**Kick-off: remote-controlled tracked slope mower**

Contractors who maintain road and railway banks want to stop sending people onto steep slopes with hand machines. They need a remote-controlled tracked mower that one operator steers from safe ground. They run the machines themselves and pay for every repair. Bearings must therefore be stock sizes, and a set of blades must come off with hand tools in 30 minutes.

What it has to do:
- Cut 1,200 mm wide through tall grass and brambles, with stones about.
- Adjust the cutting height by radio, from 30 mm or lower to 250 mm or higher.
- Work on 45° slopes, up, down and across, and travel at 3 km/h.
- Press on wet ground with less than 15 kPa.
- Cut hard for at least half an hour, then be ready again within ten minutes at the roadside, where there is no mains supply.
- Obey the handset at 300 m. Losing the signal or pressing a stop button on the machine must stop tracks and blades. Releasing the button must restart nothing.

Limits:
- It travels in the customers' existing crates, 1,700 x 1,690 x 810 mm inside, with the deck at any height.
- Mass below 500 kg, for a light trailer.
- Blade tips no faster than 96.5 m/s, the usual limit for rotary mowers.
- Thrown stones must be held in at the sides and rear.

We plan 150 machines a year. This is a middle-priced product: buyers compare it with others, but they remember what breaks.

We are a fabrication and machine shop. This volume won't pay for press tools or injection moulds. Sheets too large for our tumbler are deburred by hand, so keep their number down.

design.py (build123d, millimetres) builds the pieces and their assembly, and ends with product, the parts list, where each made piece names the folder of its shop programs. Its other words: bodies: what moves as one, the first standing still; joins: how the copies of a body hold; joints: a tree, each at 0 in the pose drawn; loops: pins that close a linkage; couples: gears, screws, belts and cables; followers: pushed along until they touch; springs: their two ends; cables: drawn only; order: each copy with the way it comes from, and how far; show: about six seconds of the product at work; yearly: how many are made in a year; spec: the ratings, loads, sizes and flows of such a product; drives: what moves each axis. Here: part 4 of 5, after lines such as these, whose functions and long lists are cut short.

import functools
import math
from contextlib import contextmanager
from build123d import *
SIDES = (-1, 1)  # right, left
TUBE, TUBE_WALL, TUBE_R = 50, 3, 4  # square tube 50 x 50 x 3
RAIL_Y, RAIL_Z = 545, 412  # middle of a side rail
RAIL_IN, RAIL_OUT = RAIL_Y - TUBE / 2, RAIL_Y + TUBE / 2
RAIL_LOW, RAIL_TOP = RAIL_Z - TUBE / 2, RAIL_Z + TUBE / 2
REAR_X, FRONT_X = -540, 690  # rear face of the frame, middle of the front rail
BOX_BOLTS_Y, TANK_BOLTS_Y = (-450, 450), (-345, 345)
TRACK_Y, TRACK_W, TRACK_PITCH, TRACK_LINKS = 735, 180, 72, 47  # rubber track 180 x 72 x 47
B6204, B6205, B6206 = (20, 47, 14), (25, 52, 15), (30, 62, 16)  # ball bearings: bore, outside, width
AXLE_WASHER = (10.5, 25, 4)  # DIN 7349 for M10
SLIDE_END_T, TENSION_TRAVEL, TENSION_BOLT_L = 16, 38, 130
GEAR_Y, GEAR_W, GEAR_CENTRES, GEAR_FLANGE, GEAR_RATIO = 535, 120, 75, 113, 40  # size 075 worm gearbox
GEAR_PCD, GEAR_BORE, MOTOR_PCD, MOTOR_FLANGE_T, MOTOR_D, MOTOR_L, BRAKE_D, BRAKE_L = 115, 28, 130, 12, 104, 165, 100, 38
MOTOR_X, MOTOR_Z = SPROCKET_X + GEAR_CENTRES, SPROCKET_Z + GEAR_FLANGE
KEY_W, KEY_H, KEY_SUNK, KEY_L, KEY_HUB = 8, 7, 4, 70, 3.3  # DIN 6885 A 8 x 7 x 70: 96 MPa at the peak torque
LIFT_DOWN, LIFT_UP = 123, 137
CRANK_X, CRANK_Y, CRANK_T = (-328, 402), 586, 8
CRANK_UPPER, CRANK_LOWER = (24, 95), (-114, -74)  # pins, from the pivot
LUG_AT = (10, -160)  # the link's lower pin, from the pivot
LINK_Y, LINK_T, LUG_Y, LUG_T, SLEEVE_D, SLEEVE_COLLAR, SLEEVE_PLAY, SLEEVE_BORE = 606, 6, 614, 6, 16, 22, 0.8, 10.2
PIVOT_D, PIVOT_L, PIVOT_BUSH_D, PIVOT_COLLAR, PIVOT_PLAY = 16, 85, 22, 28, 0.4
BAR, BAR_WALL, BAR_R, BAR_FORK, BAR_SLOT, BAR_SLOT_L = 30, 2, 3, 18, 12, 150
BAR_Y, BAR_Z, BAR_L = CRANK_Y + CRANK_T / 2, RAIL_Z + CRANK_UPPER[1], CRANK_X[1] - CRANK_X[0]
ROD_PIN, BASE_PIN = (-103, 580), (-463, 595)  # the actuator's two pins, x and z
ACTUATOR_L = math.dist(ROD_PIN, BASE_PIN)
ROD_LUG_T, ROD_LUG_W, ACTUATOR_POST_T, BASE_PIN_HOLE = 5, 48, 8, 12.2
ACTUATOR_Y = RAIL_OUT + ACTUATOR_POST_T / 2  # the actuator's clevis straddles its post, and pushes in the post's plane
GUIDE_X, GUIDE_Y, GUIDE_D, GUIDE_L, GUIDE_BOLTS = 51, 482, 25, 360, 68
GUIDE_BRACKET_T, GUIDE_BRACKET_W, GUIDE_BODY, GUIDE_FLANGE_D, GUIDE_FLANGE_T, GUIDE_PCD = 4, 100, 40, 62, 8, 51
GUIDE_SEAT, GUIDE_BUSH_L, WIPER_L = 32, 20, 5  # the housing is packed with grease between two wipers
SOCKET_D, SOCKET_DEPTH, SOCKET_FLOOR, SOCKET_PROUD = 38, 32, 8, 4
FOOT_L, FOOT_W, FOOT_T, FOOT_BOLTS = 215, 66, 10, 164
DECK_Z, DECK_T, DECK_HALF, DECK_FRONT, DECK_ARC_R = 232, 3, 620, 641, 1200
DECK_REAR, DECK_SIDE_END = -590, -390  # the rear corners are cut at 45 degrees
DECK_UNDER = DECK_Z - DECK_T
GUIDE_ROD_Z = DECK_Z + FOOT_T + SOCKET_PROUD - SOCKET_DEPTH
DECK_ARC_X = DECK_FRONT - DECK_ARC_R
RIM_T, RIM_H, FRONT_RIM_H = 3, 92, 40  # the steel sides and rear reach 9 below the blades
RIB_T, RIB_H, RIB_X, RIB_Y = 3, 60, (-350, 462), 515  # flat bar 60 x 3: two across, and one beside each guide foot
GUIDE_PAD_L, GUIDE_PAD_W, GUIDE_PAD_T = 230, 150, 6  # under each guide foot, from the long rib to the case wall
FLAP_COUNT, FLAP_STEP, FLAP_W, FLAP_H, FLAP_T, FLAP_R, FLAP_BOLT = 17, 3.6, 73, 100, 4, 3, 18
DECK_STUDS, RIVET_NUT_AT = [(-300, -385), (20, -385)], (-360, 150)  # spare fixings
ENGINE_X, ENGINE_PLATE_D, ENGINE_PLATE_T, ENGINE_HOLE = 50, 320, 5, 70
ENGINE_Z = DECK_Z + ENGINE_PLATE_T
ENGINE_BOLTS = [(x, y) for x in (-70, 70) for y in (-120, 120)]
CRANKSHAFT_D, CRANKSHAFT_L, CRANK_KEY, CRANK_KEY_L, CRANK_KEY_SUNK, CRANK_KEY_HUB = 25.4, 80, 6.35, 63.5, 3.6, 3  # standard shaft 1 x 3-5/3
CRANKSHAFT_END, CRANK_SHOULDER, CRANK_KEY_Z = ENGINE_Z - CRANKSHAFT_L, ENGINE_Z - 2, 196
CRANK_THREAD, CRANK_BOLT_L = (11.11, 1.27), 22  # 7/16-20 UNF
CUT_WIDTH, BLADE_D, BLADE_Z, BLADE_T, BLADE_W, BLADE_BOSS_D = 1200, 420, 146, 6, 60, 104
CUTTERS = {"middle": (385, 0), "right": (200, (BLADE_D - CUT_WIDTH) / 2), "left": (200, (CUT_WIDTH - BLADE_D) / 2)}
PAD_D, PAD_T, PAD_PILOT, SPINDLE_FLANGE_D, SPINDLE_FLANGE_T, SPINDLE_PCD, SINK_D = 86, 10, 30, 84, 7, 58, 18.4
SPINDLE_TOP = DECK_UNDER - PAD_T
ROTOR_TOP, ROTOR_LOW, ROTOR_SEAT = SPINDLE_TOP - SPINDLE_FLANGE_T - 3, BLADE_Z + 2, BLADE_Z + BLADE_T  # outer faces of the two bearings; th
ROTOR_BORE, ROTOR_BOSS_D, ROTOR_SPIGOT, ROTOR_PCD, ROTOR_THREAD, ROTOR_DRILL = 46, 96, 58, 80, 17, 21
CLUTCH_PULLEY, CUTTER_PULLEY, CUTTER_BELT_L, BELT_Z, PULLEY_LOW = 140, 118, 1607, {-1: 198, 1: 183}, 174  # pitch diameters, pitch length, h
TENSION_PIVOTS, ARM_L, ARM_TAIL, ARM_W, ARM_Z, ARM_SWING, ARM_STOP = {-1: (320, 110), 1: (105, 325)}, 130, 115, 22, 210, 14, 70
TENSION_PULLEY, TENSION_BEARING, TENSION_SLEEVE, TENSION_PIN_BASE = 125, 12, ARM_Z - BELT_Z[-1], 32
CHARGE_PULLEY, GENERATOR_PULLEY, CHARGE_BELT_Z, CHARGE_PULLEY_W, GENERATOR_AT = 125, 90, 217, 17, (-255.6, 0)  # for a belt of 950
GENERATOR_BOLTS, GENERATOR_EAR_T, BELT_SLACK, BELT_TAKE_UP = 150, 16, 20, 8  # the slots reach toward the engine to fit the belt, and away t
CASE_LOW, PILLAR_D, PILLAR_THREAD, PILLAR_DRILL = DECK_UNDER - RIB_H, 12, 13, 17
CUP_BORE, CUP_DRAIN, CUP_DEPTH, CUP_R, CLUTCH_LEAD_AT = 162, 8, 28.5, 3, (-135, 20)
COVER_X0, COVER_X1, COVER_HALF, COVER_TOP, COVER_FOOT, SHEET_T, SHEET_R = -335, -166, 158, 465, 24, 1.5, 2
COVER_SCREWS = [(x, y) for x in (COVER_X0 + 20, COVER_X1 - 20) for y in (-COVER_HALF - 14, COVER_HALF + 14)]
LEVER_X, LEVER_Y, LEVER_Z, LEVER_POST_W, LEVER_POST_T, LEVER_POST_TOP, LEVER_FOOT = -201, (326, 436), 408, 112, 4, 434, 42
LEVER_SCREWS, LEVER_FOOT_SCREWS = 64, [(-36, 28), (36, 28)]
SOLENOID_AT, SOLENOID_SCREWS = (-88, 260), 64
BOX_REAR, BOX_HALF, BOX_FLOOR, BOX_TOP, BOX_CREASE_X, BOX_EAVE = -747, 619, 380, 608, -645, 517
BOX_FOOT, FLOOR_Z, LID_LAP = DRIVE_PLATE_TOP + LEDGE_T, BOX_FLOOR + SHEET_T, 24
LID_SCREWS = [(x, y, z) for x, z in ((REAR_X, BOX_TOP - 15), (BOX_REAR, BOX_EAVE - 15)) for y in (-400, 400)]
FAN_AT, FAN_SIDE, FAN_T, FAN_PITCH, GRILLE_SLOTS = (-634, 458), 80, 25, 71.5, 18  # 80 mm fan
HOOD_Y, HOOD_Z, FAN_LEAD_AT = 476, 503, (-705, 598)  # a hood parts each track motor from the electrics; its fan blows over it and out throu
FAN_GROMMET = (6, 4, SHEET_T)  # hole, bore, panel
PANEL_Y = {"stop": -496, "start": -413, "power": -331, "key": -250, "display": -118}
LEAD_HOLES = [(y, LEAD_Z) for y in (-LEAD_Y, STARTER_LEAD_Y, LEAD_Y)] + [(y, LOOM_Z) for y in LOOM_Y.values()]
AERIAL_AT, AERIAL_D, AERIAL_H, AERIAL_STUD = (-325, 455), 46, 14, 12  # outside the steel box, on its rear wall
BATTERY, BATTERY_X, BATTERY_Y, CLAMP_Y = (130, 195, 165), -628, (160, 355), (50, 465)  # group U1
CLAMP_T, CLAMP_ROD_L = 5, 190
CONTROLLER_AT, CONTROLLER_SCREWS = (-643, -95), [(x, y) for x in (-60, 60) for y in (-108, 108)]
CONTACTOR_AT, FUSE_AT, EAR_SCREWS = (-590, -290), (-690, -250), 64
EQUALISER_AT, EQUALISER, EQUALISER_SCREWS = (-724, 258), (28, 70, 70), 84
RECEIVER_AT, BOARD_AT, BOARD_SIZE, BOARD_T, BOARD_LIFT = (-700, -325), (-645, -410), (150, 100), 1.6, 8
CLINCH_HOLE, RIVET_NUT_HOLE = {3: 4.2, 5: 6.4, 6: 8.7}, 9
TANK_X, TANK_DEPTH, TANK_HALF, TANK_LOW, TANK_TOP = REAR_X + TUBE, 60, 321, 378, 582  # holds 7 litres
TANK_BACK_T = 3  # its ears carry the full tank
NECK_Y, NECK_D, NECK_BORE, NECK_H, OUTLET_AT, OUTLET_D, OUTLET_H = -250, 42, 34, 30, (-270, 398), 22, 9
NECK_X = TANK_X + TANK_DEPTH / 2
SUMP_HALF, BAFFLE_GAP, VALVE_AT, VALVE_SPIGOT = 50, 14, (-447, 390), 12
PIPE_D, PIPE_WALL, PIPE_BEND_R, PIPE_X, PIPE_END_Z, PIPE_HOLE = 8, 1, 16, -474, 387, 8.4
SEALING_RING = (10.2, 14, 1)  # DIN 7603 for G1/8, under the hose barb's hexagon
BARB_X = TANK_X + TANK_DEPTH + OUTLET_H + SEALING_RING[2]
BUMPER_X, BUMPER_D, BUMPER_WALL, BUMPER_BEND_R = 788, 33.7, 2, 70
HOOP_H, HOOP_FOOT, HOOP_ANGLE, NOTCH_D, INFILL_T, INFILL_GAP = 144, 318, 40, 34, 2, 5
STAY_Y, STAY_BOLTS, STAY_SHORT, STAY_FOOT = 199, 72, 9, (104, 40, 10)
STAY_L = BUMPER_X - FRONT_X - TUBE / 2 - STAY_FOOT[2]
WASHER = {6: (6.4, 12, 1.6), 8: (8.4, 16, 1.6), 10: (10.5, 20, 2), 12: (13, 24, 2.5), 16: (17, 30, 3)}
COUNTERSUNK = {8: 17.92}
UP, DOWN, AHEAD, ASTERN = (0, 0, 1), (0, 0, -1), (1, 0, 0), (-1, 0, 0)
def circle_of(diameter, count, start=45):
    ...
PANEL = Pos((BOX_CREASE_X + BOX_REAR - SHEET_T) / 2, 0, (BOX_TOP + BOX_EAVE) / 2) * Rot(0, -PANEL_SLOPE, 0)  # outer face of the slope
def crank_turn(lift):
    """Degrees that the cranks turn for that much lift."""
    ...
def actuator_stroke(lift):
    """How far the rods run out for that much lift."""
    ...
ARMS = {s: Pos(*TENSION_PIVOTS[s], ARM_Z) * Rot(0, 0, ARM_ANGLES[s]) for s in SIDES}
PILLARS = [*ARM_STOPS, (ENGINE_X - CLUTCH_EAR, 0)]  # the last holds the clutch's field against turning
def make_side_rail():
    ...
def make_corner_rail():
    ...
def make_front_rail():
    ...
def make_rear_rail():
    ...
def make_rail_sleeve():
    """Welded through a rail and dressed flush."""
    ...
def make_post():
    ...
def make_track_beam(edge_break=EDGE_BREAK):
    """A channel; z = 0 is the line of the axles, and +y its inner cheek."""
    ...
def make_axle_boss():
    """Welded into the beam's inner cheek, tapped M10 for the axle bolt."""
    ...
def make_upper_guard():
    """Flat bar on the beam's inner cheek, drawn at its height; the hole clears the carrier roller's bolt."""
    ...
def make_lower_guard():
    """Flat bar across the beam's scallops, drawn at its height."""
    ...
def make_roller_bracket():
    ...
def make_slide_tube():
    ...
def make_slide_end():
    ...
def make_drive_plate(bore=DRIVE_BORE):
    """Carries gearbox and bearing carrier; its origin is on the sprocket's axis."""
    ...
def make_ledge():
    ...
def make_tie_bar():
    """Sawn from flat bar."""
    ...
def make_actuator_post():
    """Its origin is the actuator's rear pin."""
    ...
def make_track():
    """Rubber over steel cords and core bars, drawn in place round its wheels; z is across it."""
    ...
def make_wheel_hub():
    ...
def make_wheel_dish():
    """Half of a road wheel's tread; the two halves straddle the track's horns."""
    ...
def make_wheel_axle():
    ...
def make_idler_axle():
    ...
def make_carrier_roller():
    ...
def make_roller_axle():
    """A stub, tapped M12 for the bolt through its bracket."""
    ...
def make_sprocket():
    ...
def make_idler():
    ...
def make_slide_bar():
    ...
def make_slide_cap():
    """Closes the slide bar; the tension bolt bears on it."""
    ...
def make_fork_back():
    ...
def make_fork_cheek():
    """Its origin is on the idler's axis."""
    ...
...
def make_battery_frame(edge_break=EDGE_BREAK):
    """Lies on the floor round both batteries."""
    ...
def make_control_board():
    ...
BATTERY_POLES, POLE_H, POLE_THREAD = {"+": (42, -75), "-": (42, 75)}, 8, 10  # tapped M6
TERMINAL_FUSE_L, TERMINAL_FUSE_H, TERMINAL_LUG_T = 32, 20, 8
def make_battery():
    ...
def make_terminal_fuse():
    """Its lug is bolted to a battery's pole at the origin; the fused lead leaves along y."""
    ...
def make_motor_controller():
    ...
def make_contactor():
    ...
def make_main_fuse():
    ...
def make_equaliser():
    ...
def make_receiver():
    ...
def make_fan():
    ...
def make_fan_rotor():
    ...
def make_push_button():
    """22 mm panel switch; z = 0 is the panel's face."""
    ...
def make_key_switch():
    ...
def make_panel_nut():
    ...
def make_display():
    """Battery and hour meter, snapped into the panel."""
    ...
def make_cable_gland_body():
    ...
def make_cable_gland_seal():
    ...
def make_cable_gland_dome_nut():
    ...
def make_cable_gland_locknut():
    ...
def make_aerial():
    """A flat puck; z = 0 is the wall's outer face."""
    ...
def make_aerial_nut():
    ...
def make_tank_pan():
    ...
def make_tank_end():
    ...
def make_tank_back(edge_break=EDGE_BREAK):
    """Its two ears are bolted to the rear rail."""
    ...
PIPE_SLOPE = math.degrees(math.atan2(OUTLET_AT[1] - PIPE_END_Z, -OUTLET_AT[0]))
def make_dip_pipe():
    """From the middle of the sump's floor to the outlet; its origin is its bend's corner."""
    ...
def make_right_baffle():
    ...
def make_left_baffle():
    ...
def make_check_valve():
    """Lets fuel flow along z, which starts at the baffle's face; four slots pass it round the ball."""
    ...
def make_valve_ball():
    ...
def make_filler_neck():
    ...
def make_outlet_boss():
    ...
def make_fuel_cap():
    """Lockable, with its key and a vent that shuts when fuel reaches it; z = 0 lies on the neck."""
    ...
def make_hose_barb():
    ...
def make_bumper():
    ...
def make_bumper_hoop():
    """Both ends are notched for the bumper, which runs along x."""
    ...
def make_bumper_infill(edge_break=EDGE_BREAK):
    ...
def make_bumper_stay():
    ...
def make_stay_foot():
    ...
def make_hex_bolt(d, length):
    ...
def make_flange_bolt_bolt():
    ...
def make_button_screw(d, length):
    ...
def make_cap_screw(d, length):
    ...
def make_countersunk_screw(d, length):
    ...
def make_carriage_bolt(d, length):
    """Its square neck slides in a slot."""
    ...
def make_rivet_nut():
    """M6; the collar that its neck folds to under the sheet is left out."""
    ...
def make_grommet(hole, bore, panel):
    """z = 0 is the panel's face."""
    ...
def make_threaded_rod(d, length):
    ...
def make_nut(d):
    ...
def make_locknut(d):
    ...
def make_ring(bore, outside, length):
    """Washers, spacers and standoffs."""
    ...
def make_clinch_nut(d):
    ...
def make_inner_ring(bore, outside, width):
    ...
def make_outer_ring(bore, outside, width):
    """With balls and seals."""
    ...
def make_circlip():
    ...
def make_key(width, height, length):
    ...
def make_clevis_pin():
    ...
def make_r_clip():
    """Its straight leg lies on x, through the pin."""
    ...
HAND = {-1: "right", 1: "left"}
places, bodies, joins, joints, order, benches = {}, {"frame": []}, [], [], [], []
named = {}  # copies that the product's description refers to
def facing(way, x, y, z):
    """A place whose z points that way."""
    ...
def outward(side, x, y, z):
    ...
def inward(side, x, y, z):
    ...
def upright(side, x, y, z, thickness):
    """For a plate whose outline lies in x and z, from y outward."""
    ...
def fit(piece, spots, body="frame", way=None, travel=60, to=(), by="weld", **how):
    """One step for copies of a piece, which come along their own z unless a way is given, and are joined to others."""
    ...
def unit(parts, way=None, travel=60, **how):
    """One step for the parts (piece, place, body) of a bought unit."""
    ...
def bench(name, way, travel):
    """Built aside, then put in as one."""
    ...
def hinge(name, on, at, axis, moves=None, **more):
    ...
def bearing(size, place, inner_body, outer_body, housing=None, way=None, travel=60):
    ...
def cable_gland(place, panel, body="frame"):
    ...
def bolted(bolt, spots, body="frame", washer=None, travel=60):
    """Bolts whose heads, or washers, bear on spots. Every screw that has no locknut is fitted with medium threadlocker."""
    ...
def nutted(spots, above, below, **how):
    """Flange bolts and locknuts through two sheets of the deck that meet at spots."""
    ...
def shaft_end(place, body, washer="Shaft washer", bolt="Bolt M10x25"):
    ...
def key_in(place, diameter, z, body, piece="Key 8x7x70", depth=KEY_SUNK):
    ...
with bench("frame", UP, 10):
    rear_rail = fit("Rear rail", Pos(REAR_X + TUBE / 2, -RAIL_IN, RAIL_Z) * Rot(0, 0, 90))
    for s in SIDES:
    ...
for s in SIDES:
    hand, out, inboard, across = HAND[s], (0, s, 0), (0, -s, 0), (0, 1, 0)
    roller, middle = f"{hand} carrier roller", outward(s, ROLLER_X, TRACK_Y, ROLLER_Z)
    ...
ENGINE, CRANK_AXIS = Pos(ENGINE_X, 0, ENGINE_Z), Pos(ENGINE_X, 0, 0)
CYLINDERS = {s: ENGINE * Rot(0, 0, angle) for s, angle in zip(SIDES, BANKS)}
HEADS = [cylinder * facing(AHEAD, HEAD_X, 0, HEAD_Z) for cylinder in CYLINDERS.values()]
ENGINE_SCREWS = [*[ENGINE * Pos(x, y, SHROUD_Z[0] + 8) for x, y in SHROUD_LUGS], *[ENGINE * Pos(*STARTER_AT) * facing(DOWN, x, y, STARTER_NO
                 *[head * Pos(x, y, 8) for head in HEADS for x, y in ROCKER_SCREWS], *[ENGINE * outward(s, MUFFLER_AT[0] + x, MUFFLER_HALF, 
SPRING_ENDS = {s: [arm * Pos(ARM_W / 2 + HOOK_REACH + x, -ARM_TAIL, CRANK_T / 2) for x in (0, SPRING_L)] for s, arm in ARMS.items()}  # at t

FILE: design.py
with bench("deck", DOWN, 480):
    deck = fit("Deck plate", Pos(0, 0, DECK_UNDER), "deck")
    rims = [fit("Side rim", Pos(0, 0, DECK_UNDER - RIM_H / 2) * Rot(90 - 90 * s, 0, 0), "deck", way=DOWN, to=[deck]) for s in SIDES]
    fit("Rear rim", facing(AHEAD, DECK_REAR, 0, DECK_UNDER - RIM_H / 2), "deck", way=DOWN, to=[deck])
    fit("Front rim", Pos(DECK_ARC_X, 0, DECK_UNDER), "deck", way=DOWN, to=[deck])
    ribs = [fit("Cross rib", facing(AHEAD, x - RIB_T / 2, 0, DECK_UNDER - RIB_H / 2), "deck", way=DOWN, to=[deck, *rims]) for x in RIB_X]
    for s in SIDES:
        pad = fit("Guide pad", Pos(GUIDE_X, s * GUIDE_Y, DECK_UNDER - (GUIDE_PAD_T if s > 0 else 0)) * Rot(90 - 90 * s, 0, 0), "deck", way=DOWN, to=[deck])  # bolted through its holes for welding; rib and wall are set against it
        fit("Long rib", upright(s, sum(RIB_X) / 2, RIB_Y, DECK_UNDER - RIB_H / 2, RIB_T), "deck", way=DOWN, to=[deck, *ribs, pad])
        with bench(f"{HAND[s]} case wall", DOWN, 70):
            case_wall = fit("Case wall", Pos(0, 0, DECK_UNDER - RIB_H / 2) * Rot(90 - 90 * s, 0, 0), "deck", to=[deck, ribs[0], pad])
            fit("Case tab", TABS[s], "deck", way=DOWN, travel=20, to=[case_wall])
    fit("Case pillar", [Pos(x, y, CASE_LOW) for x, y in PILLARS], "deck", way=DOWN, to=[deck])  # the pan is their jig
    fit("Spindle pad", [Pos(x, y, SPINDLE_TOP) for x, y in CUTTERS.values()], "deck", way=DOWN, to=[deck])
    fit("Tension pin", list(ARMS.values()), "deck", way=DOWN, to=[deck])
    fit("Spring lug", [end * Rot(90, 0, 0) * Pos(0, 0, -CRANK_T / 2) for _, end in SPRING_ENDS.values()], "deck", way=DOWN, to=[deck])
    fit("Engine plate", Pos(ENGINE_X, 0, DECK_Z), "deck", to=[deck])
    fit("Deck lug", [upright(s, x + LUG_AT[0], LUG_Y, RAIL_Z + LUG_AT[1], LUG_T) for s in SIDES for x in CRANK_X], "deck", way=UP, to=[deck])

    flaps = [Pos(DECK_ARC_X, 0, 0) * Rot(0, 0, a) * facing(AHEAD, DECK_ARC_R, 0, DECK_UNDER - FLAP_BOLT) for a in FLAP_ANGLES]
    fit("Flap", flaps, "deck", way=AHEAD, travel=20)
    nutted(flaps, FLAP_T, RIM_T)
    bolted("Button screw M6x16", [facing(DOWN, x, y, DECK_UNDER) for x, y in DECK_STUDS], "deck", travel=20)
    fit("Locknut M6", [Pos(x, y, DECK_Z) for x, y in DECK_STUDS], "deck", travel=20)
    fit("Rivet nut", Pos(*RIVET_NUT_AT, DECK_Z), "deck", travel=20, to=[deck], by="crimp")
    cable_gland(Pos(*CLUTCH_LEAD_AT, DECK_Z), DECK_T, "deck")

    unit([("Generator", Pos(*GENERATOR_AT, DECK_Z), "deck"), ("Generator rotor", Pos(*GENERATOR_AT, DECK_Z), "generator")], UP)
    fit("Carriage bolt", [facing(DOWN, x, y, DECK_UNDER) for x, y in GENERATOR_FEET], "deck")
    fit("Washer M8", [Pos(x, y, DECK_Z + GENERATOR_EAR_T) for x, y in GENERATOR_FEET], "deck", travel=30)
    fit("Locknut M8", [Pos(x, y, DECK_Z + GENERATOR_EAR_T + WASHER[8][2]) for x, y in GENERATOR_FEET], "deck", travel=30)
    unit([("Engine block", ENGINE, "deck"), ("Crankshaft", ENGINE, "crankshaft"), ("Engine shroud", ENGINE, "deck"), ("Air cleaner", ENGINE, "deck"),
          ("Fan ring", ENGINE * Pos(0, 0, SHROUD_Z[2] + 4), "deck"), ("Fan screen", ENGINE * Pos(0, 0, SHROUD_Z[2] + 6), "deck"), *[(part, ENGINE * Pos(*STARTER_AT), "deck") for part in ("Starter", "Starter nose")],
          *[("Rocker cover", head, "deck") for head in HEADS], *[("Cylinder baffle", CYLINDERS[s] * Pos(0, s * FIN_HALF, HEAD_Z) * Rot(90 - 90 * s, 0, 0), "deck") for s in SIDES],
          *[("Plug cap", CYLINDERS[s] * Plane((PLUG_AT[0], s * FIN_HALF, PLUG_AT[1]), UP, (0, s, 0)).location, "deck") for s in SIDES], *[("Engine screw", spot, "deck") for spot in ENGINE_SCREWS],
          ("Muffler", ENGINE, "deck"), ("Muffler guard", ENGINE, "deck"), ("Fuel pump", ENGINE * PUMP, "deck"), ("Pump hose", ENGINE, "deck"), ("Fuel filter", ENGINE * FILTER, "deck")], UP, 90)
    bolted("Bolt M10x30", [facing(DOWN, ENGINE_X + x, y, DECK_UNDER) for x, y in ENGINE_BOLTS], "deck", washer=10)
    key_in(ENGINE, CRANKSHAFT_D, CRANK_KEY_Z - ENGINE_Z, "crankshaft", "Crank key", CRANK_KEY_SUNK)
    fit("Engine pulley", CRANK_AXIS, "crankshaft", way=DOWN, travel=90)
    fit("Charge belt", Pos(0, 0, CHARGE_BELT_Z), "deck", in_place="wound")  # an endless belt, rolled on with the generator slid forward
    unit([("Clutch rotor", CRANK_AXIS, "crankshaft"), ("Clutch pulley", CRANK_AXIS, "crankshaft"), ("Clutch field", CRANK_AXIS, "deck")], DOWN, 70)
    fit("Crank bolt", facing(DOWN, ENGINE_X, 0, CLUTCH_END), "crankshaft", travel=30)

    for name, (x, y) in CUTTERS.items():
        cutter, axis = f"{name} cutter", Pos(x, y, 0)
        fit("Spindle", axis, "deck", way=DOWN)
        bolted("Countersunk screw M8x16", [facing(DOWN, x + u, y + v, SPINDLE_TOP - SPINDLE_FLANGE_T + (SINK_D - COUNTERSUNK[8]) / 2) for u, v in circle_of(SPINDLE_PCD, 4)], "deck", travel=20)
        with bench(cutter, DOWN, 70):
            named[cutter] = fit("Cutter hub", axis, cutter)
            bearing(6205, axis * Pos(0, 0, ROTOR_TOP - B6205[2]), "deck", cutter, named[cutter])
            fit("Spindle spacer", axis * Pos(0, 0, ROTOR_LOW + B6205[2]), "deck", way=DOWN)
            bearing(6205, axis * Pos(0, 0, ROTOR_LOW), "deck", cutter, named[cutter], DOWN)
        shaft_end(facing(DOWN, x, y, ROTOR_LOW), "deck", "End washer", "Button screw M10x25")
    for s in SIDES:
        arm, wheel, pivot = f"{HAND[s]} tension arm", f"{HAND[s]} tension pulley", ARMS[s]
        middle = pivot * Pos(ARM_L, 0, BELT_Z[s] - ARM_Z)
        with bench(arm, DOWN, 60):
            named[arm] = fit("Tension arm", pivot, arm)
            fit("Pivot bush", pivot, arm, way=DOWN, travel=20, to=[named[arm]], by="press")
            if s > 0:
                fit("Tension spacer", middle * Pos(0, 0, TENSION_SLEEVE), arm, way=DOWN)
            named[wheel] = unit([("Tension pulley", middle, wheel), ("Tension sleeve", middle, arm)], DOWN)[0]
            bolted("Bolt M10x45" if s > 0 else "Bolt M10x30", middle * facing(DOWN, 0, 0, -TENSION_BEARING / 2), arm)
        shaft_end(pivot * facing(DOWN, 0, 0, ARM_PIN_LOW), "deck", "Axle washer", "Button screw M10x25")
        # An endless belt, rolled on with the arm pulled back to its stop and the clutch slid down clear of its pillar
        named["belt", s] = fit(f"{HAND[s].title()} cutter belt", Pos(0, 0, BELT_Z[s]), "deck", in_place="wound")
        named["spring", s] = fit("Tension spring", SPRING_ENDS[s][0] * Rot(0, 90, 0), "deck", way=DOWN)

    fit("Generator cover", Pos(), "deck", travel=200)
    nutted([Pos(x, y, DECK_Z) for x, y in COVER_SCREWS], SHEET_T, DECK_T)
    fit("Starter solenoid", Pos(*SOLENOID_AT, DECK_Z), "deck")
    nutted([Pos(x, y, DECK_Z) for x, y in SOLENOID_EARS], 3, DECK_T)
    for lever, y in zip(("throttle", "choke"), LEVER_Y):
        quadrant = outward(-1, LEVER_X, -y, LEVER_Z)
        with bench(lever, UP, 60):
            fit("Lever post", Pos(LEVER_X, y, DECK_Z), "deck")
            named[lever] = unit([("Lever base", quadrant, "deck"), ("Lever", quadrant, lever)], (0, -1, 0), 30)
            bolted("Button screw M5x16", [quadrant * Pos(s * LEVER_SCREWS / 2, 0, 4) for s in SIDES], "deck", travel=20)
            fit("Locknut M5", [quadrant * facing(DOWN, s * LEVER_SCREWS / 2, 0, -LEVER_POST_T) for s in SIDES], "deck", travel=12)
    nutted([Pos(x, y, DECK_Z) for x, y in LEVER_POST_SCREWS], LEVER_POST_T, DECK_T)
    for s in SIDES:
        feet = [GUIDE_X + k * FOOT_BOLTS / 2 for k in SIDES]
        with bench(f"{HAND[s]} guide rod", UP, 60):
            foot = fit("Guide foot", Pos(GUIDE_X, s * GUIDE_Y, DECK_Z), "deck")
            fit("Guide socket", Pos(GUIDE_X, s * GUIDE_Y, GUIDE_ROD_Z), "deck", to=[foot])
            fit("Guide rod", Pos(GUIDE_X, s * GUIDE_Y, GUIDE_ROD_Z), "deck")
            bolted("Bolt M10x25", facing(DOWN, GUIDE_X, s * GUIDE_Y, GUIDE_ROD_Z - SOCKET_FLOOR), "deck", washer=10)
        bolted("Button screw M10x40", [Pos(x, s * GUIDE_Y, DECK_Z + FOOT_T) for x in feet], "deck", washer=10)
        fit("Locknut M10", [facing(DOWN, x, s * GUIDE_Y, DECK_UNDER - GUIDE_PAD_T) for x in feet], "deck", travel=20)
    with bench("pan", DOWN, 60):
        pan = fit("Case pan", Pos(0, 0, PAN_Z), "deck")
        fit("Clutch cup", Pos(ENGINE_X, 0, CASE_LOW - CUP_DEPTH), "deck", way=DOWN, to=[pan])
    bolted("Button screw M6x12", [facing(DOWN, x, y, PAN_Z) for x, y in PILLARS + TAB_HOLES], "deck", travel=20)
    for name, (x, y) in CUTTERS.items():
        fit("Blade", Pos(x, y, BLADE_Z), f"{name} cutter", way=DOWN)
        bolted("Bolt M8x20", [facing(DOWN, x + u, y + v, BLADE_Z) for u, v in circle_of(ROTOR_PCD, 4)], f"{name} cutter")

joints.append({"name": "deck", "type": "slide", "on": "frame", "moves": "deck", "at": [GUIDE_X, 0, RAIL_Z], "axis": UP, "range": [-LIFT_DOWN, LIFT_UP], "holds_by": ["Actuator tube-1", "Actuator rod-1"]})
hinge("engine", "deck", ENGINE.position, DOWN, "crankshaft")
hinge("generator", "deck", (*GENERATOR_AT, DECK_Z), DOWN)
for name, at in CUTTERS.items():
    hinge(f"{name} cutter", "deck", (*at, ROTOR_SEAT), DOWN)
for s in SIDES:
    hinge(f"{HAND[s]} tension arm", "deck", ARMS[s].position, UP, range=[-ARM_SWING, 0])
    hinge(f"{HAND[s]} tension pulley", f"{HAND[s]} tension arm", (ARMS[s] * Pos(ARM_L, 0, BELT_Z[s] - ARM_Z)).position, DOWN)
for lever, y in zip(("throttle", "choke"), LEVER_Y):
    hinge(lever, "deck", (LEVER_X, y, LEVER_Z), (0, 1, 0), range=[0, 70], holds_by=named[lever])

# Guides, cranks, links, bars and actuators
loops = []
for s in SIDES:
    hand, out, inboard, across = HAND[s], (0, s, 0), (0, -s, 0), (0, 1, 0)
    from_above = [[0, -s * 150, 0], [0, 0, 420]]  # down inside the frame, then outward
    guide, guide_bolts = Pos(GUIDE_X, s * GUIDE_Y, RAIL_TOP), [GUIDE_X + k * GUIDE_BOLTS / 2 for k in SIDES]
    with bench(f"{hand} guide", UP, 200):
        fit("Guide bracket", Pos(GUIDE_X, s * GUIDE_Y, RAIL_Z) * Rot(0, 0, 90 - 90 * s))
        housing = fit("Guide housing", guide)
        fit("Guide bush", guide * facing(DOWN, 0, 0, WIPER_L + 1 + GUIDE_BUSH_L / 2 - TUBE), travel=30, to=[housing], by="press")
        fit("Guide wiper", [guide * facing(DOWN, 0, 0, WIPER_L - TUBE), guide * Pos(0, 0, GUIDE_FLANGE_T - WIPER_L)], travel=10, to=[housing], by="press")
        bolted("Cap screw M5x20", [guide * Pos(x, y, GUIDE_FLANGE_T) for x, y in circle_of(GUIDE_PCD, 4)], travel=25)
        for angle in range(45, 360, 90):
            nut = guide * Rot(0, 0, angle) * facing(DOWN, 0, GUIDE_PCD / 2, -GUIDE_BRACKET_T)
            fit("Locknut M5", nut, path=[[0, 0, -12], [math.copysign(GUIDE_BRACKET_W, nut.position.X - GUIDE_X), 0, 0]])
    bolted("Button screw M10x70", [outward(s, x, RAIL_OUT, RAIL_Z) for x in guide_bolts], washer=10, travel=75)
    fit("Locknut M10", [inward(s, x, RAIL_IN - GUIDE_BRACKET_T, RAIL_Z) for x in guide_bolts], travel=90)

    for end, x in zip(("rear", "front"), CRANK_X):
        crank, link = f"{hand} {end} crank", f"{hand} {end} link"
        (ux, uz), (lx, lz), (gx, gz) = [(x + u, RAIL_Z + v) for u, v in (CRANK_UPPER, CRANK_LOWER, LUG_AT)]
        fit("Lug sleeve", outward(s, gx, LUG_Y - SLEEVE_PLAY / 2, gz), link, way=inboard, travel=15)
        fit("Deck link", upright(s, lx, LINK_Y, lz, LINK_T) * Rot(0, 0, math.degrees(math.atan2(gz - lz, gx - lx))), link, way=inboard, travel=15)
        fit("Button screw M10x30", inward(s, gx, LINK_Y, gz), link, path=from_above)
        fit("Washer M10", outward(s, gx, LUG_Y + LUG_T + SLEEVE_PLAY / 2, gz), link, travel=20)
        fit("Locknut M10", outward(s, gx, LUG_Y + LUG_T + SLEEVE_PLAY / 2 + WASHER[10][2], gz), link, travel=20)
        fit("Link sleeve", outward(s, lx, LINK_Y - SLEEVE_PLAY / 2, lz), crank, way=inboard, travel=15)
        with bench(crank, UP, 150):
            plate = fit("Bell crank", upright(s, x, CRANK_Y, RAIL_Z, CRANK_T), crank)
            fit("Pivot bush", outward(s, x, CRANK_Y, RAIL_Z), crank, way=inboard, travel=20, to=[plate], by="press")
            fit("Bar bush", outward(s, ux, CRANK_Y, uz), crank, way=inboard, travel=20, to=[plate], by="press")
        pin = outward(s, x, CRANK_Y + CRANK_T + PIVOT_PLAY, RAIL_Z)
        fit("Crank pin", pin, travel=90)
        fit("Washer M16", inward(s, x, RAIL_IN, RAIL_Z), travel=20)
        fit("R-clip", pin * Pos(0, 0, 6 - PIVOT_L), way=ASTERN, travel=50)
        fit("Button screw M10x40", inward(s, lx, CRANK_Y, lz), crank, path=from_above)
        fit("Washer M10", outward(s, lx, LINK_Y + LINK_T + SLEEVE_PLAY / 2, lz), crank, travel=20)
        fit("Locknut M10", outward(s, lx, LINK_Y + LINK_T + SLEEVE_PLAY / 2 + WASHER[10][2], lz), crank, travel=16)
        hinge(crank, "frame", (x, s * BAR_Y, RAIL_Z), across, range=[round(crank_turn(lift), 1) for lift in (-LIFT_DOWN, LIFT_UP)])
        hinge(link, crank, (lx, s * LINK_Y, lz), across)
        loops.append({"between": [link, "deck"], "at": [gx, s * LUG_Y, gz], "axis": across})

    bar, case, rod, bar_pins = f"{hand} bar", f"{hand} actuator", f"{hand} rod", [x + CRANK_UPPER[0] for x in CRANK_X]
    with bench(bar, UP, 60):
        tube = fit("Link bar", Pos(bar_pins[0], s * BAR_Y, BAR_Z), bar)
        fit("Rod lug", [Pos(ROD_PIN[0], s * y, ROD_PIN[1]) * Rot(0, 0, 90 - 90 * s) for y in (ACTUATOR_Y + BAR / 2 + ROD_LUG_T, ACTUATOR_Y - BAR / 2)], bar, way=UP, to=[tube])
    bolted("Button screw M10x45", [outward(s, x, BAR_Y + BAR / 2, BAR_Z) for x in bar_pins], bar)
    fit("Locknut M10", [inward(s, x, BAR_Y - BAR / 2, BAR_Z) for x in bar_pins], bar, travel=20)
    actuator = Pos(BASE_PIN[0], s * ACTUATOR_Y, BASE_PIN[1]) * Rot(0, math.degrees(math.asin((BASE_PIN[1] - ROD_PIN[1]) / ACTUATOR_L)), 0) * Rot(90 + 90 * s, 0, 0)
    named[case] = unit([*[(f"Actuator {part}", actuator, case) for part in ("eye", "head", "motor", "cap", "tube")], ("Actuator rod", actuator * Pos(ACTUATOR_L, 0, 0), rod)], UP, 80)
    named["actuator place", s] = actuator
    bolted("Bolt M12x40", outward(s, BASE_PIN[0], ACTUATOR_Y + ACTUATOR_EYE_W / 2, BASE_PIN[1]), case)
    fit("Locknut M12", inward(s, BASE_PIN[0], ACTUATOR_Y - ACTUATOR_EYE_W / 2, BASE_PIN[1]), case, travel=20)  # run up snug, so that the clevis keeps its play on the post
    bolted("Button screw M10x55", outward(s, ROD_PIN[0], ACTUATOR_Y + BAR / 2 + ROD_LUG_T, ROD_PIN[1]), bar)
    fit("Locknut M10", inward(s, ROD_PIN[0], ACTUATOR_Y - BAR / 2 - ROD_LUG_T, ROD_PIN[1]), bar, travel=20)
    hinge(bar, f"{hand} rear crank", (bar_pins[0], s * BAR_Y, BAR_Z), across)
    hinge(case, "frame", actuator.position, across)
    joints.append({"name": f"{hand} lift", "type": "slide", "on": case, "moves": rod, "at": list((actuator * Pos(ACTUATOR_TUBE[1], 0, 0)).position), "axis": list(Plane(actuator).x_dir),
                   "range": [round(actuator_stroke(lift), 2) for lift in (-LIFT_DOWN, LIFT_UP)]})
    loops.append({"between": [bar, f"{hand} front crank"], "at": [bar_pins[1], s * BAR_Y, BAR_Z], "axis": across})
    loops.append({"between": [rod, bar], "at": [ROD_PIN[0], s * ACTUATOR_Y, ROD_PIN[1]], "axis": across})
    named["track", s] = fit("Track", outward(-1, 0, -s * TRACK_Y, 0), in_place="wound")

# Rear box, tank and bumper
with bench("box", UP, 220):
    tray = fit("Box tray", Pos())
    fit("Clinch nut M5", [facing(DOWN, x, y, BOX_FLOOR) for x, y in FLOOR_NUTS], travel=10, to=[tray], by="press")
    fit("Clinch nut M5", [facing(ASTERN, x - SHEET_T, y, z) if x == REAR_X else facing(AHEAD, x + SHEET_T, y, z) for x, y, z in LID_SCREWS], travel=10, to=[tray], by="press")
    fit("Clinch nut M6", [facing(DOWN, BATTERY_X, y, BOX_FLOOR) for y in CLAMP_Y], travel=10, to=[tray], by="press")
    fit("Standoff", [Pos(x, y, BOX_FLOOR) for x, y in BOARD_POSTS], way=DOWN, travel=10, to=[tray], by="press")
    for s in SIDES:
        hood = fit(f"{HAND[s].title()} hood", Pos(), travel=240, to=[tray])  # TIG
        fit("Box end", upright(s, 0, BOX_HALF - SHEET_T, 0, SHEET_T), way=(0, s, 0), to=[tray, hood])
        fit("Motor collar", Pos(MOTOR_X, s * GEAR_Y, HOOD_Z + SHEET_T), travel=120, to=[hood], by="glue")
        fit("Fan grommet", Pos(FAN_LEAD_AT[0], s * FAN_LEAD_AT[1], HOOD_Z + SHEET_T), travel=10)
        fan = outward(s, FAN_AT[0], BOX_HALF - SHEET_T - FAN_T, FAN_AT[1])  # it blows inward
        unit([("Fan", fan, "frame"), ("Fan rotor", fan, f"{HAND[s]} fan")], path=[[0, -s * 10, 0], [0, 0, -180]])
        bolted("Button screw M4x30", [outward(s, x, BOX_HALF, z) for x, z in FAN_SCREWS])
        fit("Nut M4", [inward(s, x, BOX_HALF - SHEET_T - FAN_T, z) for x, z in FAN_SCREWS], travel=10)
        hinge(f"{HAND[s]} fan", "frame", fan.position, (0, 1, 0))
    for y, z in LEAD_HOLES:
        cable_gland(facing(AHEAD, REAR_X, y, z), SHEET_T)
    fit("Aerial", facing(ASTERN, BOX_REAR, *AERIAL_AT), travel=20)
    fit("Aerial nut", facing(AHEAD, BOX_REAR + SHEET_T, *AERIAL_AT), travel=20)
    fit("Control board", Pos(*BOARD_AT, BOX_FLOOR + BOARD_LIFT), travel=240)
    bolted("Button screw M3x6", [Pos(x, y, BOX_FLOOR + BOARD_LIFT + BOARD_T) for x, y in BOARD_POSTS])
    fit("Receiver", Pos(*RECEIVER_AT, FLOOR_Z), travel=240, to=[tray], by="glue")  # double-sided foam tape
    fit("Motor controller", Pos(*CONTROLLER_AT, FLOOR_Z), travel=240)
    fit("Contactor", Pos(*CONTACTOR_AT, FLOOR_Z), travel=240)
    fit("Main fuse", Pos(*FUSE_AT, FLOOR_Z), travel=240)
    fit("Equaliser", Pos(*EQUALISER_AT, FLOOR_Z), travel=240)
    bolted("Button screw M5x10", [Pos(x, y, FLOOR_Z + (4 if k < len(CONTROLLER_SCREWS) else 3)) for k, (x, y) in enumerate(FLOOR_NUTS)])
    fit("Battery frame", Pos(BATTERY_X, sum(CLAMP_Y) / 2, FLOOR_Z), travel=240)
    fit("Threaded rod M6x190", [Pos(BATTERY_X, y, BOX_FLOOR - 6 + CLAMP_ROD_L) for y in CLAMP_Y], travel=240)
    fit("Nut M6", [Pos(BATTERY_X, y, FLOOR_Z + CLAMP_T) for y in CLAMP_Y], travel=240)
with bench("tank", UP, 250):  # TIG, leak tested
    pan, baffles = fit("Tank pan", Pos()), []
    for s in SIDES:
        with bench(f"{HAND[s]} baffle", ASTERN, 70):
            baffles.append(fit(f"{HAND[s].title()} baffle", upright(s, 0, SUMP_HALF, 0, SHEET_T), to=[pan]))
            valve = inward(s, VALVE_AT[0], SUMP_HALF, VALVE_AT[1])
            joins.append([unit([("Check valve", valve, "frame"), ("Valve ball", valve * Pos(0, 0, 14), "frame")], (0, -s, 0), 10)[0], baffles[-1], "weld"])
            if s < 0:
                pipe = Pos(PIPE_X, *OUTLET_AT) * Rot(-PIPE_SLOPE, 0, 0)
                fit("Dip pipe", pipe, way=-Plane(pipe).y_dir, to=[pan, baffles[-1]])
    fit("Filler neck", Pos(NECK_X, NECK_Y, TANK_TOP), to=[pan])
    fit("Outlet boss", facing(AHEAD, TANK_X + TANK_DEPTH, *OUTLET_AT), to=[pan])
    ends = [fit("Tank end", upright(s, 0, TANK_HALF - SHEET_T, 0, SHEET_T), way=(0, s, 0), to=[pan]) for s in SIDES]
    fit("Tank back", facing(AHEAD, TANK_X, 0, 0), way=ASTERN, to=[pan, *ends, *baffles])  # plug welds on the baffles
    fit("Sealing ring", facing(AHEAD, BARB_X - SEALING_RING[2], *OUTLET_AT), travel=10)
    fit("Hose barb", facing(AHEAD, BARB_X, *OUTLET_AT))
    fit("Fuel cap", Pos(NECK_X, NECK_Y, TANK_TOP + NECK_H))
bolted("Button screw M8x65", [facing(AHEAD, TANK_X + (TANK_BACK_T if y in TANK_BOLTS_Y else 0), y, RAIL_Z) for y in BOX_BOLTS_Y + TANK_BOLTS_Y], travel=190)
fit("Locknut M8", [facing(ASTERN, REAR_X - SHEET_T, y, RAIL_Z) for y in BOX_BOLTS_Y + TANK_BOLTS_Y], travel=16)
for y in BATTERY_Y:
    fit("Battery", Pos(BATTERY_X, y, FLOOR_Z), travel=240)
CONTROL_FUSE, STARTER_FUSE = [Pos(BATTERY_X + BATTERY_POLES["+"][0], y + BATTERY_POLES["+"][1], FLOOR_Z + BATTERY[2] + POLE_H) * Rot(0, 0, turn) for y, turn in zip(BATTERY_Y, (90, 0))]
fit("Battery clamp", Pos(BATTERY_X, sum(CLAMP_Y) / 2, FLOOR_Z + BATTERY[2]))
fit("Locknut M6", [Pos(BATTERY_X, y, FLOOR_Z + BATTERY[2] + CLAMP_T) for y in CLAMP_Y])
fit("Control fuse", CONTROL_FUSE)
fit("Starter fuse", STARTER_FUSE)
bolted("Flange bolt M6x16", [fuse * Pos(0, 0, TERMINAL_LUG_T) for fuse in (CONTROL_FUSE, STARTER_FUSE)])
with bench("lid", UP, 100):
    lid = fit("Box lid", Pos())
    for piece, name in (("Stop button", "stop"), ("Green button", "start"), ("Green button", "power"), ("Key switch", "key")):
        fit(piece, PANEL * Pos(0, PANEL_Y[name]))
        fit("Panel nut", PANEL * facing(DOWN, 0, PANEL_Y[name], -SHEET_T), travel=42)
    fit("Display", PANEL * Pos(0, PANEL_Y["display"]), to=[lid], by="snap")
bolted("Button screw M5x10", [facing(AHEAD, x + SHEET_T, y, z) if x == REAR_X else facing(ASTERN, x - SHEET_T, y, z) for x, y, z in LID_SCREWS], travel=20)
with bench("bumper", AHEAD, 60):
    bumper = fit("Bumper", Pos(BUMPER_X, 0, RAIL_Z))
    hoop = fit("Bumper hoop", facing(AHEAD, BUMPER_X, 0, RAIL_Z), way=UP, to=[bumper])
    fit("Bumper infill", facing(AHEAD, BUMPER_X - INFILL_T / 2, 0, RAIL_Z), to=[bumper, hoop])
    for s in SIDES:
        stay = fit("Bumper stay", Pos(BUMPER_X - STAY_L, s * STAY_Y, RAIL_Z), way=ASTERN, to=[bumper])
        fit("Stay foot", facing(AHEAD, FRONT_X + TUBE / 2, s * STAY_Y, RAIL_Z), way=ASTERN, to=[stay])
bolted("Button screw M10x65", [facing(ASTERN, FRONT_X - TUBE / 2, a * STAY_Y + b * STAY_BOLTS / 2, RAIL_Z) for a in SIDES for b in SIDES], washer=10, travel=70)


def copies(piece, shape):
    return [place * shape for place in places[piece]]


if __name__ == "__main__":
    assembly = Compound(children=[
        *copies("Rear rail", make_rear_rail()),  # Rear rail
        *copies("Side rail", make_side_rail()),  # Side rail
        *copies("Corner rail", make_corner_rail()),  # Corner rail
        *copies("Front rail", make_front_rail()),  # Front rail
        *copies("Rail sleeve", make_rail_sleeve()),  # Rail sleeve
        *copies("Post", make_post()),  # Post
        *copies("Track beam", make_track_beam()),  # Track beam
        *copies("Axle boss", make_axle_boss()),  # Axle boss
        *copies("Upper guard", make_upper_guard()),  # Upper guard
        *copies("Lower guard", make_lower_guard()),  # Lower guard
        *copies("Roller bracket", make_roller_bracket()),  # Roller bracket
        *copies("Slide tube", make_slide_tube()),  # Slide tube
        *copies("Slide end", make_slide_end()),  # Slide end
        *copies("Drive plate", make_drive_plate()),  # Drive plate
        *copies("Ledge", make_ledge()),  # Ledge
        *copies("Actuator post", make_actuator_post()),  # Actuator post
        *copies("Tie bar", make_tie_bar()),  # Tie bar
        *copies("Carrier roller", make_carrier_roller()),  # Carrier roller
        *copies("Inner ring 6204", make_inner_ring(*B6204)),  # Inner ring 6204
        *copies("Outer ring 6204", make_outer_ring(*B6204)),  # Outer ring 6204
        *copies("Roller axle", make_roller_axle()),  # Roller axle
        *copies("Circlip", make_circlip()),  # Circlip
        *copies("Washer M12", make_ring(*WASHER[12])),  # Washer M12
        *copies("Bolt M12x30", make_hex_bolt(12, 30)),  # Bolt M12x30
        *copies("Slide bar", make_slide_bar()),  # Slide bar
        *copies("Slide cap", make_slide_cap()),  # Slide cap
        *copies("Fork back", make_fork_back()),  # Fork back
        *copies("Fork cheek", make_fork_cheek()),  # Fork cheek
        *copies("Idler", make_idler()),  # Idler
        *copies("Idler axle", make_idler_axle()),  # Idler axle
        *copies("Washer M10", make_ring(*WASHER[10])),  # Washer M10
        *copies("Button screw M10x90", make_button_screw(10, 90)),  # Button screw M10x90
        *copies("Locknut M10", make_locknut(10)),  # Locknut M10
        *copies("Bolt M16x130", make_hex_bolt(16, TENSION_BOLT_L)),  # Bolt M16x130
        *copies("Nut M16", make_nut(16)),  # Nut M16
        *copies("Gearbox", make_gearbox()),  # Gearbox
        *copies("Worm wheel", make_worm_wheel()),  # Worm wheel
        *copies("Worm", make_worm()),  # Worm
        *copies("Gearbox bearing", make_gearbox_bearing()),  # Gearbox bearing
        *copies("Gearbox seal", make_gearbox_seal()),  # Gearbox seal
        *copies("Drive shaft", make_drive_shaft()),  # Drive shaft
        *copies("Key 8x7x70", make_key(KEY_W, KEY_H, KEY_L)),  # Key 8x7x70
        *copies("Shaft washer", make_shaft_washer()),  # Shaft washer
        *copies("Bolt M10x25", make_hex_bolt(10, 25)),  # Bolt M10x25
        *copies("Bearing carrier", make_bearing_carrier()),  # Bearing carrier
        *copies("Bolt M8x35", make_hex_bolt(8, 35)),  # Bolt M8x35
        *copies("Inner ring 6206", make_inner_ring(*B6206)),  # Inner ring 6206
        *copies("Outer ring 6206", make_outer_ring(*B6206)),  # Outer ring 6206
        *copies("Spacer", make_spacer()),  # Spacer
        *copies("Sprocket", make_sprocket()),  # Sprocket
        *copies("Track motor", make_motor()),  # Track motor
        *copies("Motor rotor", make_motor_rotor()),  # Motor rotor
        *copies("Motor brake", make_motor_brake()),  # Motor brake
        *copies("Cap screw M8x25", make_cap_screw(8, 25)),  # Cap screw M8x25
        *copies("Wheel hub", make_wheel_hub()),  # Wheel hub
        *copies("Wheel dish", make_wheel_dish()),  # Wheel dish
        *copies("Wheel axle", make_wheel_axle()),  # Wheel axle
        *copies("Axle washer", make_ring(*AXLE_WASHER)),  # Axle washer
        *copies("Cap screw M10x140", make_cap_screw(10, 140)),  # Cap screw M10x140
        *copies("Deck plate", make_deck_plate()),  # Deck plate
        *copies("Side rim", make_side_rim()),  # Side rim
        *copies("Rear rim", make_rear_rim()),  # Rear rim
        *copies("Front rim", make_front_rim()),  # Front rim
        *copies("Cross rib", make_cross_rib()),  # Cross rib
        *copies("Guide pad", make_guide_pad()),  # Guide pad
        *copies("Long rib", make_long_rib()),  # Long rib
        *copies("Case wall", make_case_wall()),  # Case wall
        *copies("Case tab", make_case_tab()),  # Case tab
        *copies("Case pillar", make_case_pillar()),  # Case pillar
        *copies("Spindle pad", make_spindle_pad()),  # Spindle pad
        *copies("Tension pin", make_tension_pin()),  # Tension pin
        *copies("Spring lug", make_spring_lug()),  # Spring lug
        *copies("Engine plate", make_engine_plate()),  # Engine plate
        *copies("Deck lug", make_deck_lug()),  # Deck lug
        *copies("Flap", make_flap()),  # Flap
        *copies("Flange bolt M6x16", make_flange_bolt_bolt()),  # Flange bolt M6x16
        *copies("Locknut M6", make_locknut(6)),  # Locknut M6
        *copies("Button screw M6x16", make_button_screw(6, 16)),  # Button screw M6x16
        *copies("Rivet nut", make_rivet_nut()),  # Rivet nut
        *copies("Generator", make_generator()),  # Generator
        *copies("Generator rotor", make_generator_rotor()),  # Generator rotor
        *copies("Carriage bolt", make_carriage_bolt(8, 40)),  # Carriage bolt
        *copies("Washer M8", make_ring(*WASHER[8])),  # Washer M8
        *copies("Bolt M10x30", make_hex_bolt(10, 30)),  # Bolt M10x30
        *copies("Engine block", make_engine_block()),  # Engine block
        *copies("Crankshaft", make_crankshaft()),  # Crankshaft
        *copies("Engine shroud", make_engine_shroud()),  # Engine shroud
        *copies("Air cleaner", make_air_cleaner()),  # Air cleaner
        *copies("Fan ring", make_engine_ring()),  # Fan ring
        *copies("Fan screen", make_engine_screen()),  # Fan screen
        *copies("Starter", make_starter()),  # Starter
        *copies("Starter nose", make_starter_nose()),  # Starter nose
        *copies("Rocker cover", make_rocker_cover()),  # Rocker cover
        *copies("Cylinder baffle", make_cylinder_baffle()),  # Cylinder baffle
        *copies("Plug cap", make_plug_cap()),  # Plug cap
        *copies("Engine screw", make_engine_screw()),  # Engine screw
        *copies("Muffler", make_muffler()),  # Muffler
        *copies("Muffler guard", make_muffler_guard()),  # Muffler guard
        *copies("Fuel pump", make_fuel_pump()),  # Fuel pump
        *copies("Pump hose", make_pump_hose()),  # Pump hose
        *copies("Fuel filter", make_fuel_filter()),  # Fuel filter
        *copies("Crank key", make_key(CRANK_KEY, CRANK_KEY, CRANK_KEY_L)),  # Crank key
        *copies("Engine pulley", make_engine_pulley()),  # Engine pulley
        *copies("Charge belt", make_charge_belt()),  # Charge belt
        *copies("Clutch rotor", make_clutch_rotor()),  # Clutch rotor
        *copies("Clutch pulley", make_clutch_pulley()),  # Clutch pulley
        *copies("Clutch field", make_clutch_field()),  # Clutch field
        *copies("Crank bolt", make_crank_bolt()),  # Crank bolt
        *copies("Spindle", make_spindle()),  # Spindle
        *copies("Countersunk screw M8x16", make_countersunk_screw(8, 16)),  # Countersunk screw M8x16
        *copies("Cutter hub", make_cutter_hub()),  # Cutter hub
        *copies("Inner ring 6205", make_inner_ring(*B6205)),  # Inner ring 6205
        *copies("Outer ring 6205", make_outer_ring(*B6205)),  # Outer ring 6205
        *copies("Spindle spacer", make_spindle_spacer()),  # Spindle spacer
        *copies("End washer", make_end_washer()),  # End washer
        *copies("Button screw M10x25", make_button_screw(10, 25)),  # Button screw M10x25
        *copies("Tension arm", make_tension_arm()),  # Tension arm
        *copies("Tension pulley", make_tension_pulley()),  # Tension pulley
        *copies("Tension sleeve", make_tension_sleeve()),  # Tension sleeve
        *copies("Tension spacer", make_ring(10.5, 18, BELT_Z[-1] - BELT_Z[1])),  # Tension spacer
        *copies("Bolt M10x45", make_hex_bolt(10, 45)),  # Bolt M10x45
        *copies("Right cutter belt", make_cutter_belt(-1)),  # Right cutter belt
        *copies("Left cutter belt", make_cutter_belt(1)),  # Left cutter belt
        *copies("Tension spring", make_tension_spring()),  # Tension spring
        *copies("Case pan", make_case_pan()),  # Case pan
        *copies("Clutch cup", make_clutch_cup()),  # Clutch cup
        *copies("Button screw M6x12", make_button_screw(6, 12)),  # Button screw M6x12
        *copies("Blade", make_blade()),  # Blade
        *copies("Bolt M8x20", make_hex_bolt(8, 20)),  # Bolt M8x20
        *copies("Locknut M12", make_locknut(12)),  # Locknut M12
        *copies("Generator cover", make_generator_cover()),  # Generator cover
        *copies("Starter solenoid", make_solenoid()),  # Starter solenoid
        *copies("Lever post", make_lever_post()),  # Lever post
        *copies("Lever base", make_lever_base()),  # Lever base
        *copies("Lever", make_lever()),  # Lever
        *copies("Button screw M5x16", make_button_screw(5, 16)),  # Button screw M5x16
        *copies("Locknut M5", make_locknut(5)),  # Locknut M5
        *copies("Guide foot", make_guide_foot()),  # Guide foot
        *copies("Guide socket", make_guide_socket()),  # Guide socket
        *copies("Guide rod", make_guide_rod()),  # Guide rod
        *copies("Button screw M10x30", make_button_screw(10, 30)),  # Button screw M10x30
        *copies("Guide bracket", make_guide_bracket()),  # Guide bracket
        *copies("Guide housing", make_guide_housing()),  # Guide housing
        *copies("Guide bush", make_guide_bush()),  # Guide bush
        *copies("Guide wiper", make_guide_wiper()),  # Guide wiper
        *copies("Cap screw M5x20", make_cap_screw(5, 20)),  # Cap screw M5x20
        *copies("Button screw M10x70", make_button_screw(10, 70)),  # Button screw M10x70
        *copies("Lug sleeve", make_lug_sleeve()),  # Lug sleeve
        *copies("Deck link", make_deck_link()),  # Deck link
        *copies("Link sleeve", make_link_sleeve()),  # Link sleeve
        *copies("Bell crank", make_bell_crank()),  # Bell crank
        *copies("Pivot bush", make_pivot_bush()),  # Pivot bush
        *copies("Bar bush", make_bar_bush()),  # Bar bush
        *copies("Crank pin", make_clevis_pin()),  # Crank pin
        *copies("Washer M16", make_ring(*WASHER[16])),  # Washer M16
        *copies("R-clip", make_r_clip()),  # R-clip
        *copies("Button screw M10x40", make_button_screw(10, 40)),  # Button screw M10x40
        *copies("Link bar", make_link_bar()),  # Link bar
        *copies("Rod lug", make_rod_lug()),  # Rod lug
        *copies("Button screw M10x45", make_button_screw(10, 45)),  # Button screw M10x45
        *copies("Actuator eye", make_actuator_eye()),  # Actuator eye
        *copies("Actuator head", make_actuator_head()),  # Actuator head
        *copies("Actuator motor", make_actuator_motor()),  # Actuator motor
        *copies("Actuator cap", make_actuator_cap()),  # Actuator cap
        *copies("Actuator tube", make_actuator_tube()),  # Actuator tube
        *copies("Actuator rod", make_actuator_rod()),  # Actuator rod
        *copies("Bolt M12x40", make_hex_bolt(12, 40)),  # Bolt M12x40
        *copies("Button screw M10x55", make_button_screw(10, 55)),  # Button screw M10x55
        *copies("Track", make_track()),  # Track
        *copies("Box tray", make_box_tray()),  # Box tray
        *copies("Clinch nut M5", make_clinch_nut(5)),  # Clinch nut M5
        *copies("Clinch nut M6", make_clinch_nut(6)),  # Clinch nut M6
        *copies("Standoff", make_ring(3, CLINCH_HOLE[3], BOARD_LIFT)),  # Standoff
        *copies("Right hood", make_right_hood()),  # Right hood
        *copies("Left hood", make_left_hood()),  # Left hood
        *copies("Box end", make_box_end()),  # Box end
        *copies("Motor collar", make_motor_collar()),  # Motor collar
        *copies("Fan grommet", make_grommet(*FAN_GROMMET)),  # Fan grommet
        *copies("Fan", make_fan()),  # Fan
        *copies("Fan rotor", make_fan_rotor()),  # Fan rotor
        *copies("Button screw M4x30", make_button_screw(4, 30)),  # Button screw M4x30
        *copies("Nut M4", make_nut(4)),  # Nut M4
        *copies("Cable gland body", make_cable_gland_body()),  # Cable gland body
        *copies("Cable gland seal", make_cable_gland_seal()),  # Cable gland seal
        *copies("Cable gland dome nut", make_cable_gland_dome_nut()),  # Cable gland dome nut
        *copies("Cable gland locknut", make_cable_gland_locknut()),  # Cable gland locknut
        *copies("Aerial", make_aerial()),  # Aerial
        *copies("Aerial nut", make_aerial_nut()),  # Aerial nut
        *copies("Control board", make_control_board()),  # Control board
        *copies("Button screw M3x6", make_button_screw(3, 6)),  # Button screw M3x6
        *copies("Receiver", make_receiver()),  # Receiver
        *copies("Motor controller", make_motor_controller()),  # Motor controller
        *copies("Contactor", make_contactor()),  # Contactor
        *copies("Main fuse", make_main_fuse()),  # Main fuse
        *copies("Equaliser", make_equaliser()),  # Equaliser
        *copies("Button screw M5x10", make_button_screw(5, 10)),  # Button screw M5x10
        *copies("Battery frame", make_battery_frame()),  # Battery frame
        *copies("Threaded rod M6x190", make_threaded_rod(6, 190)),  # Threaded rod M6x190
        *copies("Nut M6", make_nut(6)),  # Nut M6
        *copies("Tank pan", make_tank_pan()),  # Tank pan
        *copies("Right baffle", make_right_baffle()),  # Right baffle
        *copies("Left baffle", make_left_baffle()),  # Left baffle
        *copies("Check valve", make_check_valve()),  # Check valve
        *copies("Valve ball", make_valve_ball()),  # Valve ball
        *copies("Dip pipe", make_dip_pipe()),  # Dip pipe
        *copies("Filler neck", make_filler_neck()),  # Filler neck
        *copies("Outlet boss", make_outlet_boss()),  # Outlet boss
        *copies("Tank end", make_tank_end()),  # Tank end
        *copies("Tank back", make_tank_back()),  # Tank back
        *copies("Sealing ring", make_ring(*SEALING_RING)),  # Sealing ring
        *copies("Hose barb", make_hose_barb()),  # Hose barb
        *copies("Fuel cap", make_fuel_cap()),  # Fuel cap
        *copies("Button screw M8x65", make_button_screw(8, 65)),  # Button screw M8x65
        *copies("Locknut M8", make_locknut(8)),  # Locknut M8
        *copies("Battery", make_battery()),  # Battery
        *copies("Starter fuse", make_terminal_fuse()),  # Starter fuse
        *copies("Control fuse", make_terminal_fuse()),  # Control fuse
        *copies("Battery clamp", make_battery_clamp()),  # Battery clamp
        *copies("Box lid", make_box_lid()),  # Box lid
        *copies("Stop button", make_push_button()),  # Stop button
        *copies("Panel nut", make_panel_nut()),  # Panel nut
        *copies("Green button", make_push_button()),  # Green button
        *copies("Key switch", make_key_switch()),  # Key switch
        *copies("Display", make_display()),  # Display
        *copies("Bumper", make_bumper()),  # Bumper
        *copies("Bumper hoop", make_bumper_hoop()),  # Bumper hoop
        *copies("Bumper infill", make_bumper_infill()),  # Bumper infill
        *copies("Bumper stay", make_bumper_stay()),  # Bumper stay
        *copies("Stay foot", make_stay_foot()),  # Stay foot
        *copies("Button screw M10x65", make_button_screw(10, 65)),  # Button screw M10x65
    ])

# ================================================================ The product
BLACK = "#1b1b1d paint"


def made(names, material="mild steel S235", finish=BLACK, **more):
    return {name: {"folder": name.lower().replace(" ", "_"), "material": material, "finish": finish, **more} for name in names.split(", ")}


def bought(name, **parts):
    """The parts of one bought unit: piece = (material, finish, grams, threads...)."""
    return {piece.replace("_", " "): {"bought": name, "material": material, "finish": finish, "grams": grams, **({"threads": list(threads)} if threads else {})} for piece, (material, finish, grams, *threads) in parts.items()}


def thread(male, d, pitch, start, end):
    return {"male": male, "d": d, "pitch": pitch, "from": list(start), "to": list(end)}


STANDARDS = {"Bolt": "ISO4017", "Button screw": "ISO7380", "Cap screw": "ISO4762", "Countersunk screw": "ISO10642", "Threaded rod": "ROD", "Locknut": "ISO7040", "Nut": "ISO4032", "Washer": "ISO7089", "Clinch nut": "CLINCH"}
PANEL_THREAD = thread(True, 22, 1, (0, 0, 0), (0, 0, -16))
END_HOLE = thread(False, *CRANK_THREAD, (0, 0, -CRANKSHAFT_L), (0, 0, END_DRILL - CRANKSHAFT_L))
pieces = {
    **made("Side rail, Corner rail, Front rail, Rear rail, Rail sleeve, Post, Track beam, Axle boss, Upper guard, Lower guard, Roller bracket, Slide tube, Slide end, Drive plate, Ledge, Tie bar, Actuator post"),
    **made("Slide bar, Slide cap, Fork back, Fork cheek, Bearing carrier, Bell crank, Deck link, Link bar, Rod lug, Guide bracket, Guide foot, Guide socket"),
    **made("Deck plate, Engine plate, Side rim, Rear rim, Front rim, Cross rib, Long rib, Case wall, Case tab, Case pillar, Spindle pad, Tension pin, Spring lug, Tension arm, Deck lug, Lever post"),
    **made("Bumper, Bumper hoop, Bumper infill, Bumper stay, Stay foot, Filler neck, Outlet boss, Battery clamp, Battery frame"),
    **made("Generator cover, Case pan, Clutch cup, Box tray, Right hood, Left hood, Box end, Box lid, Tank pan, Tank end, Tank back", "steel DC01"),
    **made("Right baffle, Left baffle", "steel DC01", "steel"),
    **made("Dip pipe", finish="steel"),
    **made("Wheel hub, Shaft washer, End washer, Guide housing, Spacer, Spindle spacer", finish="zinc steel"),
    **made("Wheel dish", "steel DC01", "zinc steel"),
    **made("Wheel axle, Idler axle, Roller axle, Engine pulley, Cutter hub", "steel C45", "zinc steel"),
    **made("Carrier roller", "free-cutting steel 11SMnPb30", "yellow zinc steel"),
    **made("Sprocket, Idler", "ductile iron", "zinc steel"),
    **made("Drive shaft, Spindle", "alloy steel 42CrMo4", "blackened steel"),
    **made("Pivot bush, Bar bush, Link sleeve, Lug sleeve", "phosphor bronze", "bronze"),
    **made("Guide rod", "hardened shaft steel", "chrome"),
    **made("Tension spring", "spring steel", "zinc steel"),
    **made("Blade", "wear steel 450 HB"),
    **made("Flap, Motor collar", "rubber NR", "black rubber"),
    **made("Control board", "FR4", "green"),
    **made("Guide pad"),
    **{piece: {"bought": f"{STANDARDS[kind]} {size}", "finish": "zinc steel"} for piece in places for kind, _, size in [piece.rpartition(" ")] if kind in STANDARDS},
    "Standoff": {"bought": f"STANDOFF M3x{BOARD_LIFT}"},
    **bought("heavy washer DIN 7349 for M10", Axle_washer=("steel", "zinc steel", 13)),
    **bought("sealed ball bearing 6204-2RS", Inner_ring_6204=("bearing steel", "steel", 34), Outer_ring_6204=("bearing steel", "steel", 72)),
    **bought("sealed ball bearing 6205-2RS", Inner_ring_6205=("bearing steel", "steel", 42), Outer_ring_6205=("bearing steel", "steel", 86)),

    **bought("sealed ball bearing 6206-2RS", Inner_ring_6206=("bearing steel", "steel", 66), Outer_ring_6206=("bearing steel", "steel", 134)),
    **bought("rubber track 180 x 72 x 47, steel cords and core bars", Track=("rubber", "black rubber", 28000)),
    **bought("worm gearbox reducer size 075, 40 to 1, hollow shaft 28",
             Gearbox=("aluminium", "black paint", 4200, *[thread(False, 8, 1.25, (x, s * GEAR_W / 2, z), (x, s * (GEAR_W / 2 - 18), z)) for s in SIDES for x, z in circle_of(GEAR_PCD, 4)],
                      *[thread(False, 8, 1.25, (GEAR_CENTRES + x, y, GEAR_FLANGE), (GEAR_CENTRES + x, y, GEAR_FLANGE - 12)) for x, y in circle_of(MOTOR_PCD, 4)]),
             Worm_wheel=("bronze", "bronze", 3000), Worm=("steel", "bright steel", 1100), Gearbox_bearing=("steel", "bright steel", 240), Gearbox_seal=("rubber NBR", "black rubber", 25)),
    **bought("brushless motor 24 V 2000 W, 3000 rpm, with Hall sensors and spring-applied brake 8 N m", Track_motor=("aluminium and steel", "black paint", 4900), Motor_rotor=("steel", "bright steel", 2100), Motor_brake=("steel", "black paint", 1200)),
    **bought("electric linear actuator 24 V, 6000 N, 5 mm/s, stroke 140, self-locking, with limit switches and rear clevis", Actuator_eye=("zinc", "aluminium", 150), Actuator_head=("PA6-GF30", "black plastic", 450), Actuator_motor=("steel", "zinc steel", 750),
             Actuator_tube=("aluminium", "aluminium", 350), Actuator_cap=("PA6-GF30", "black plastic", 5), Actuator_rod=("aluminium", "aluminium", 300)),
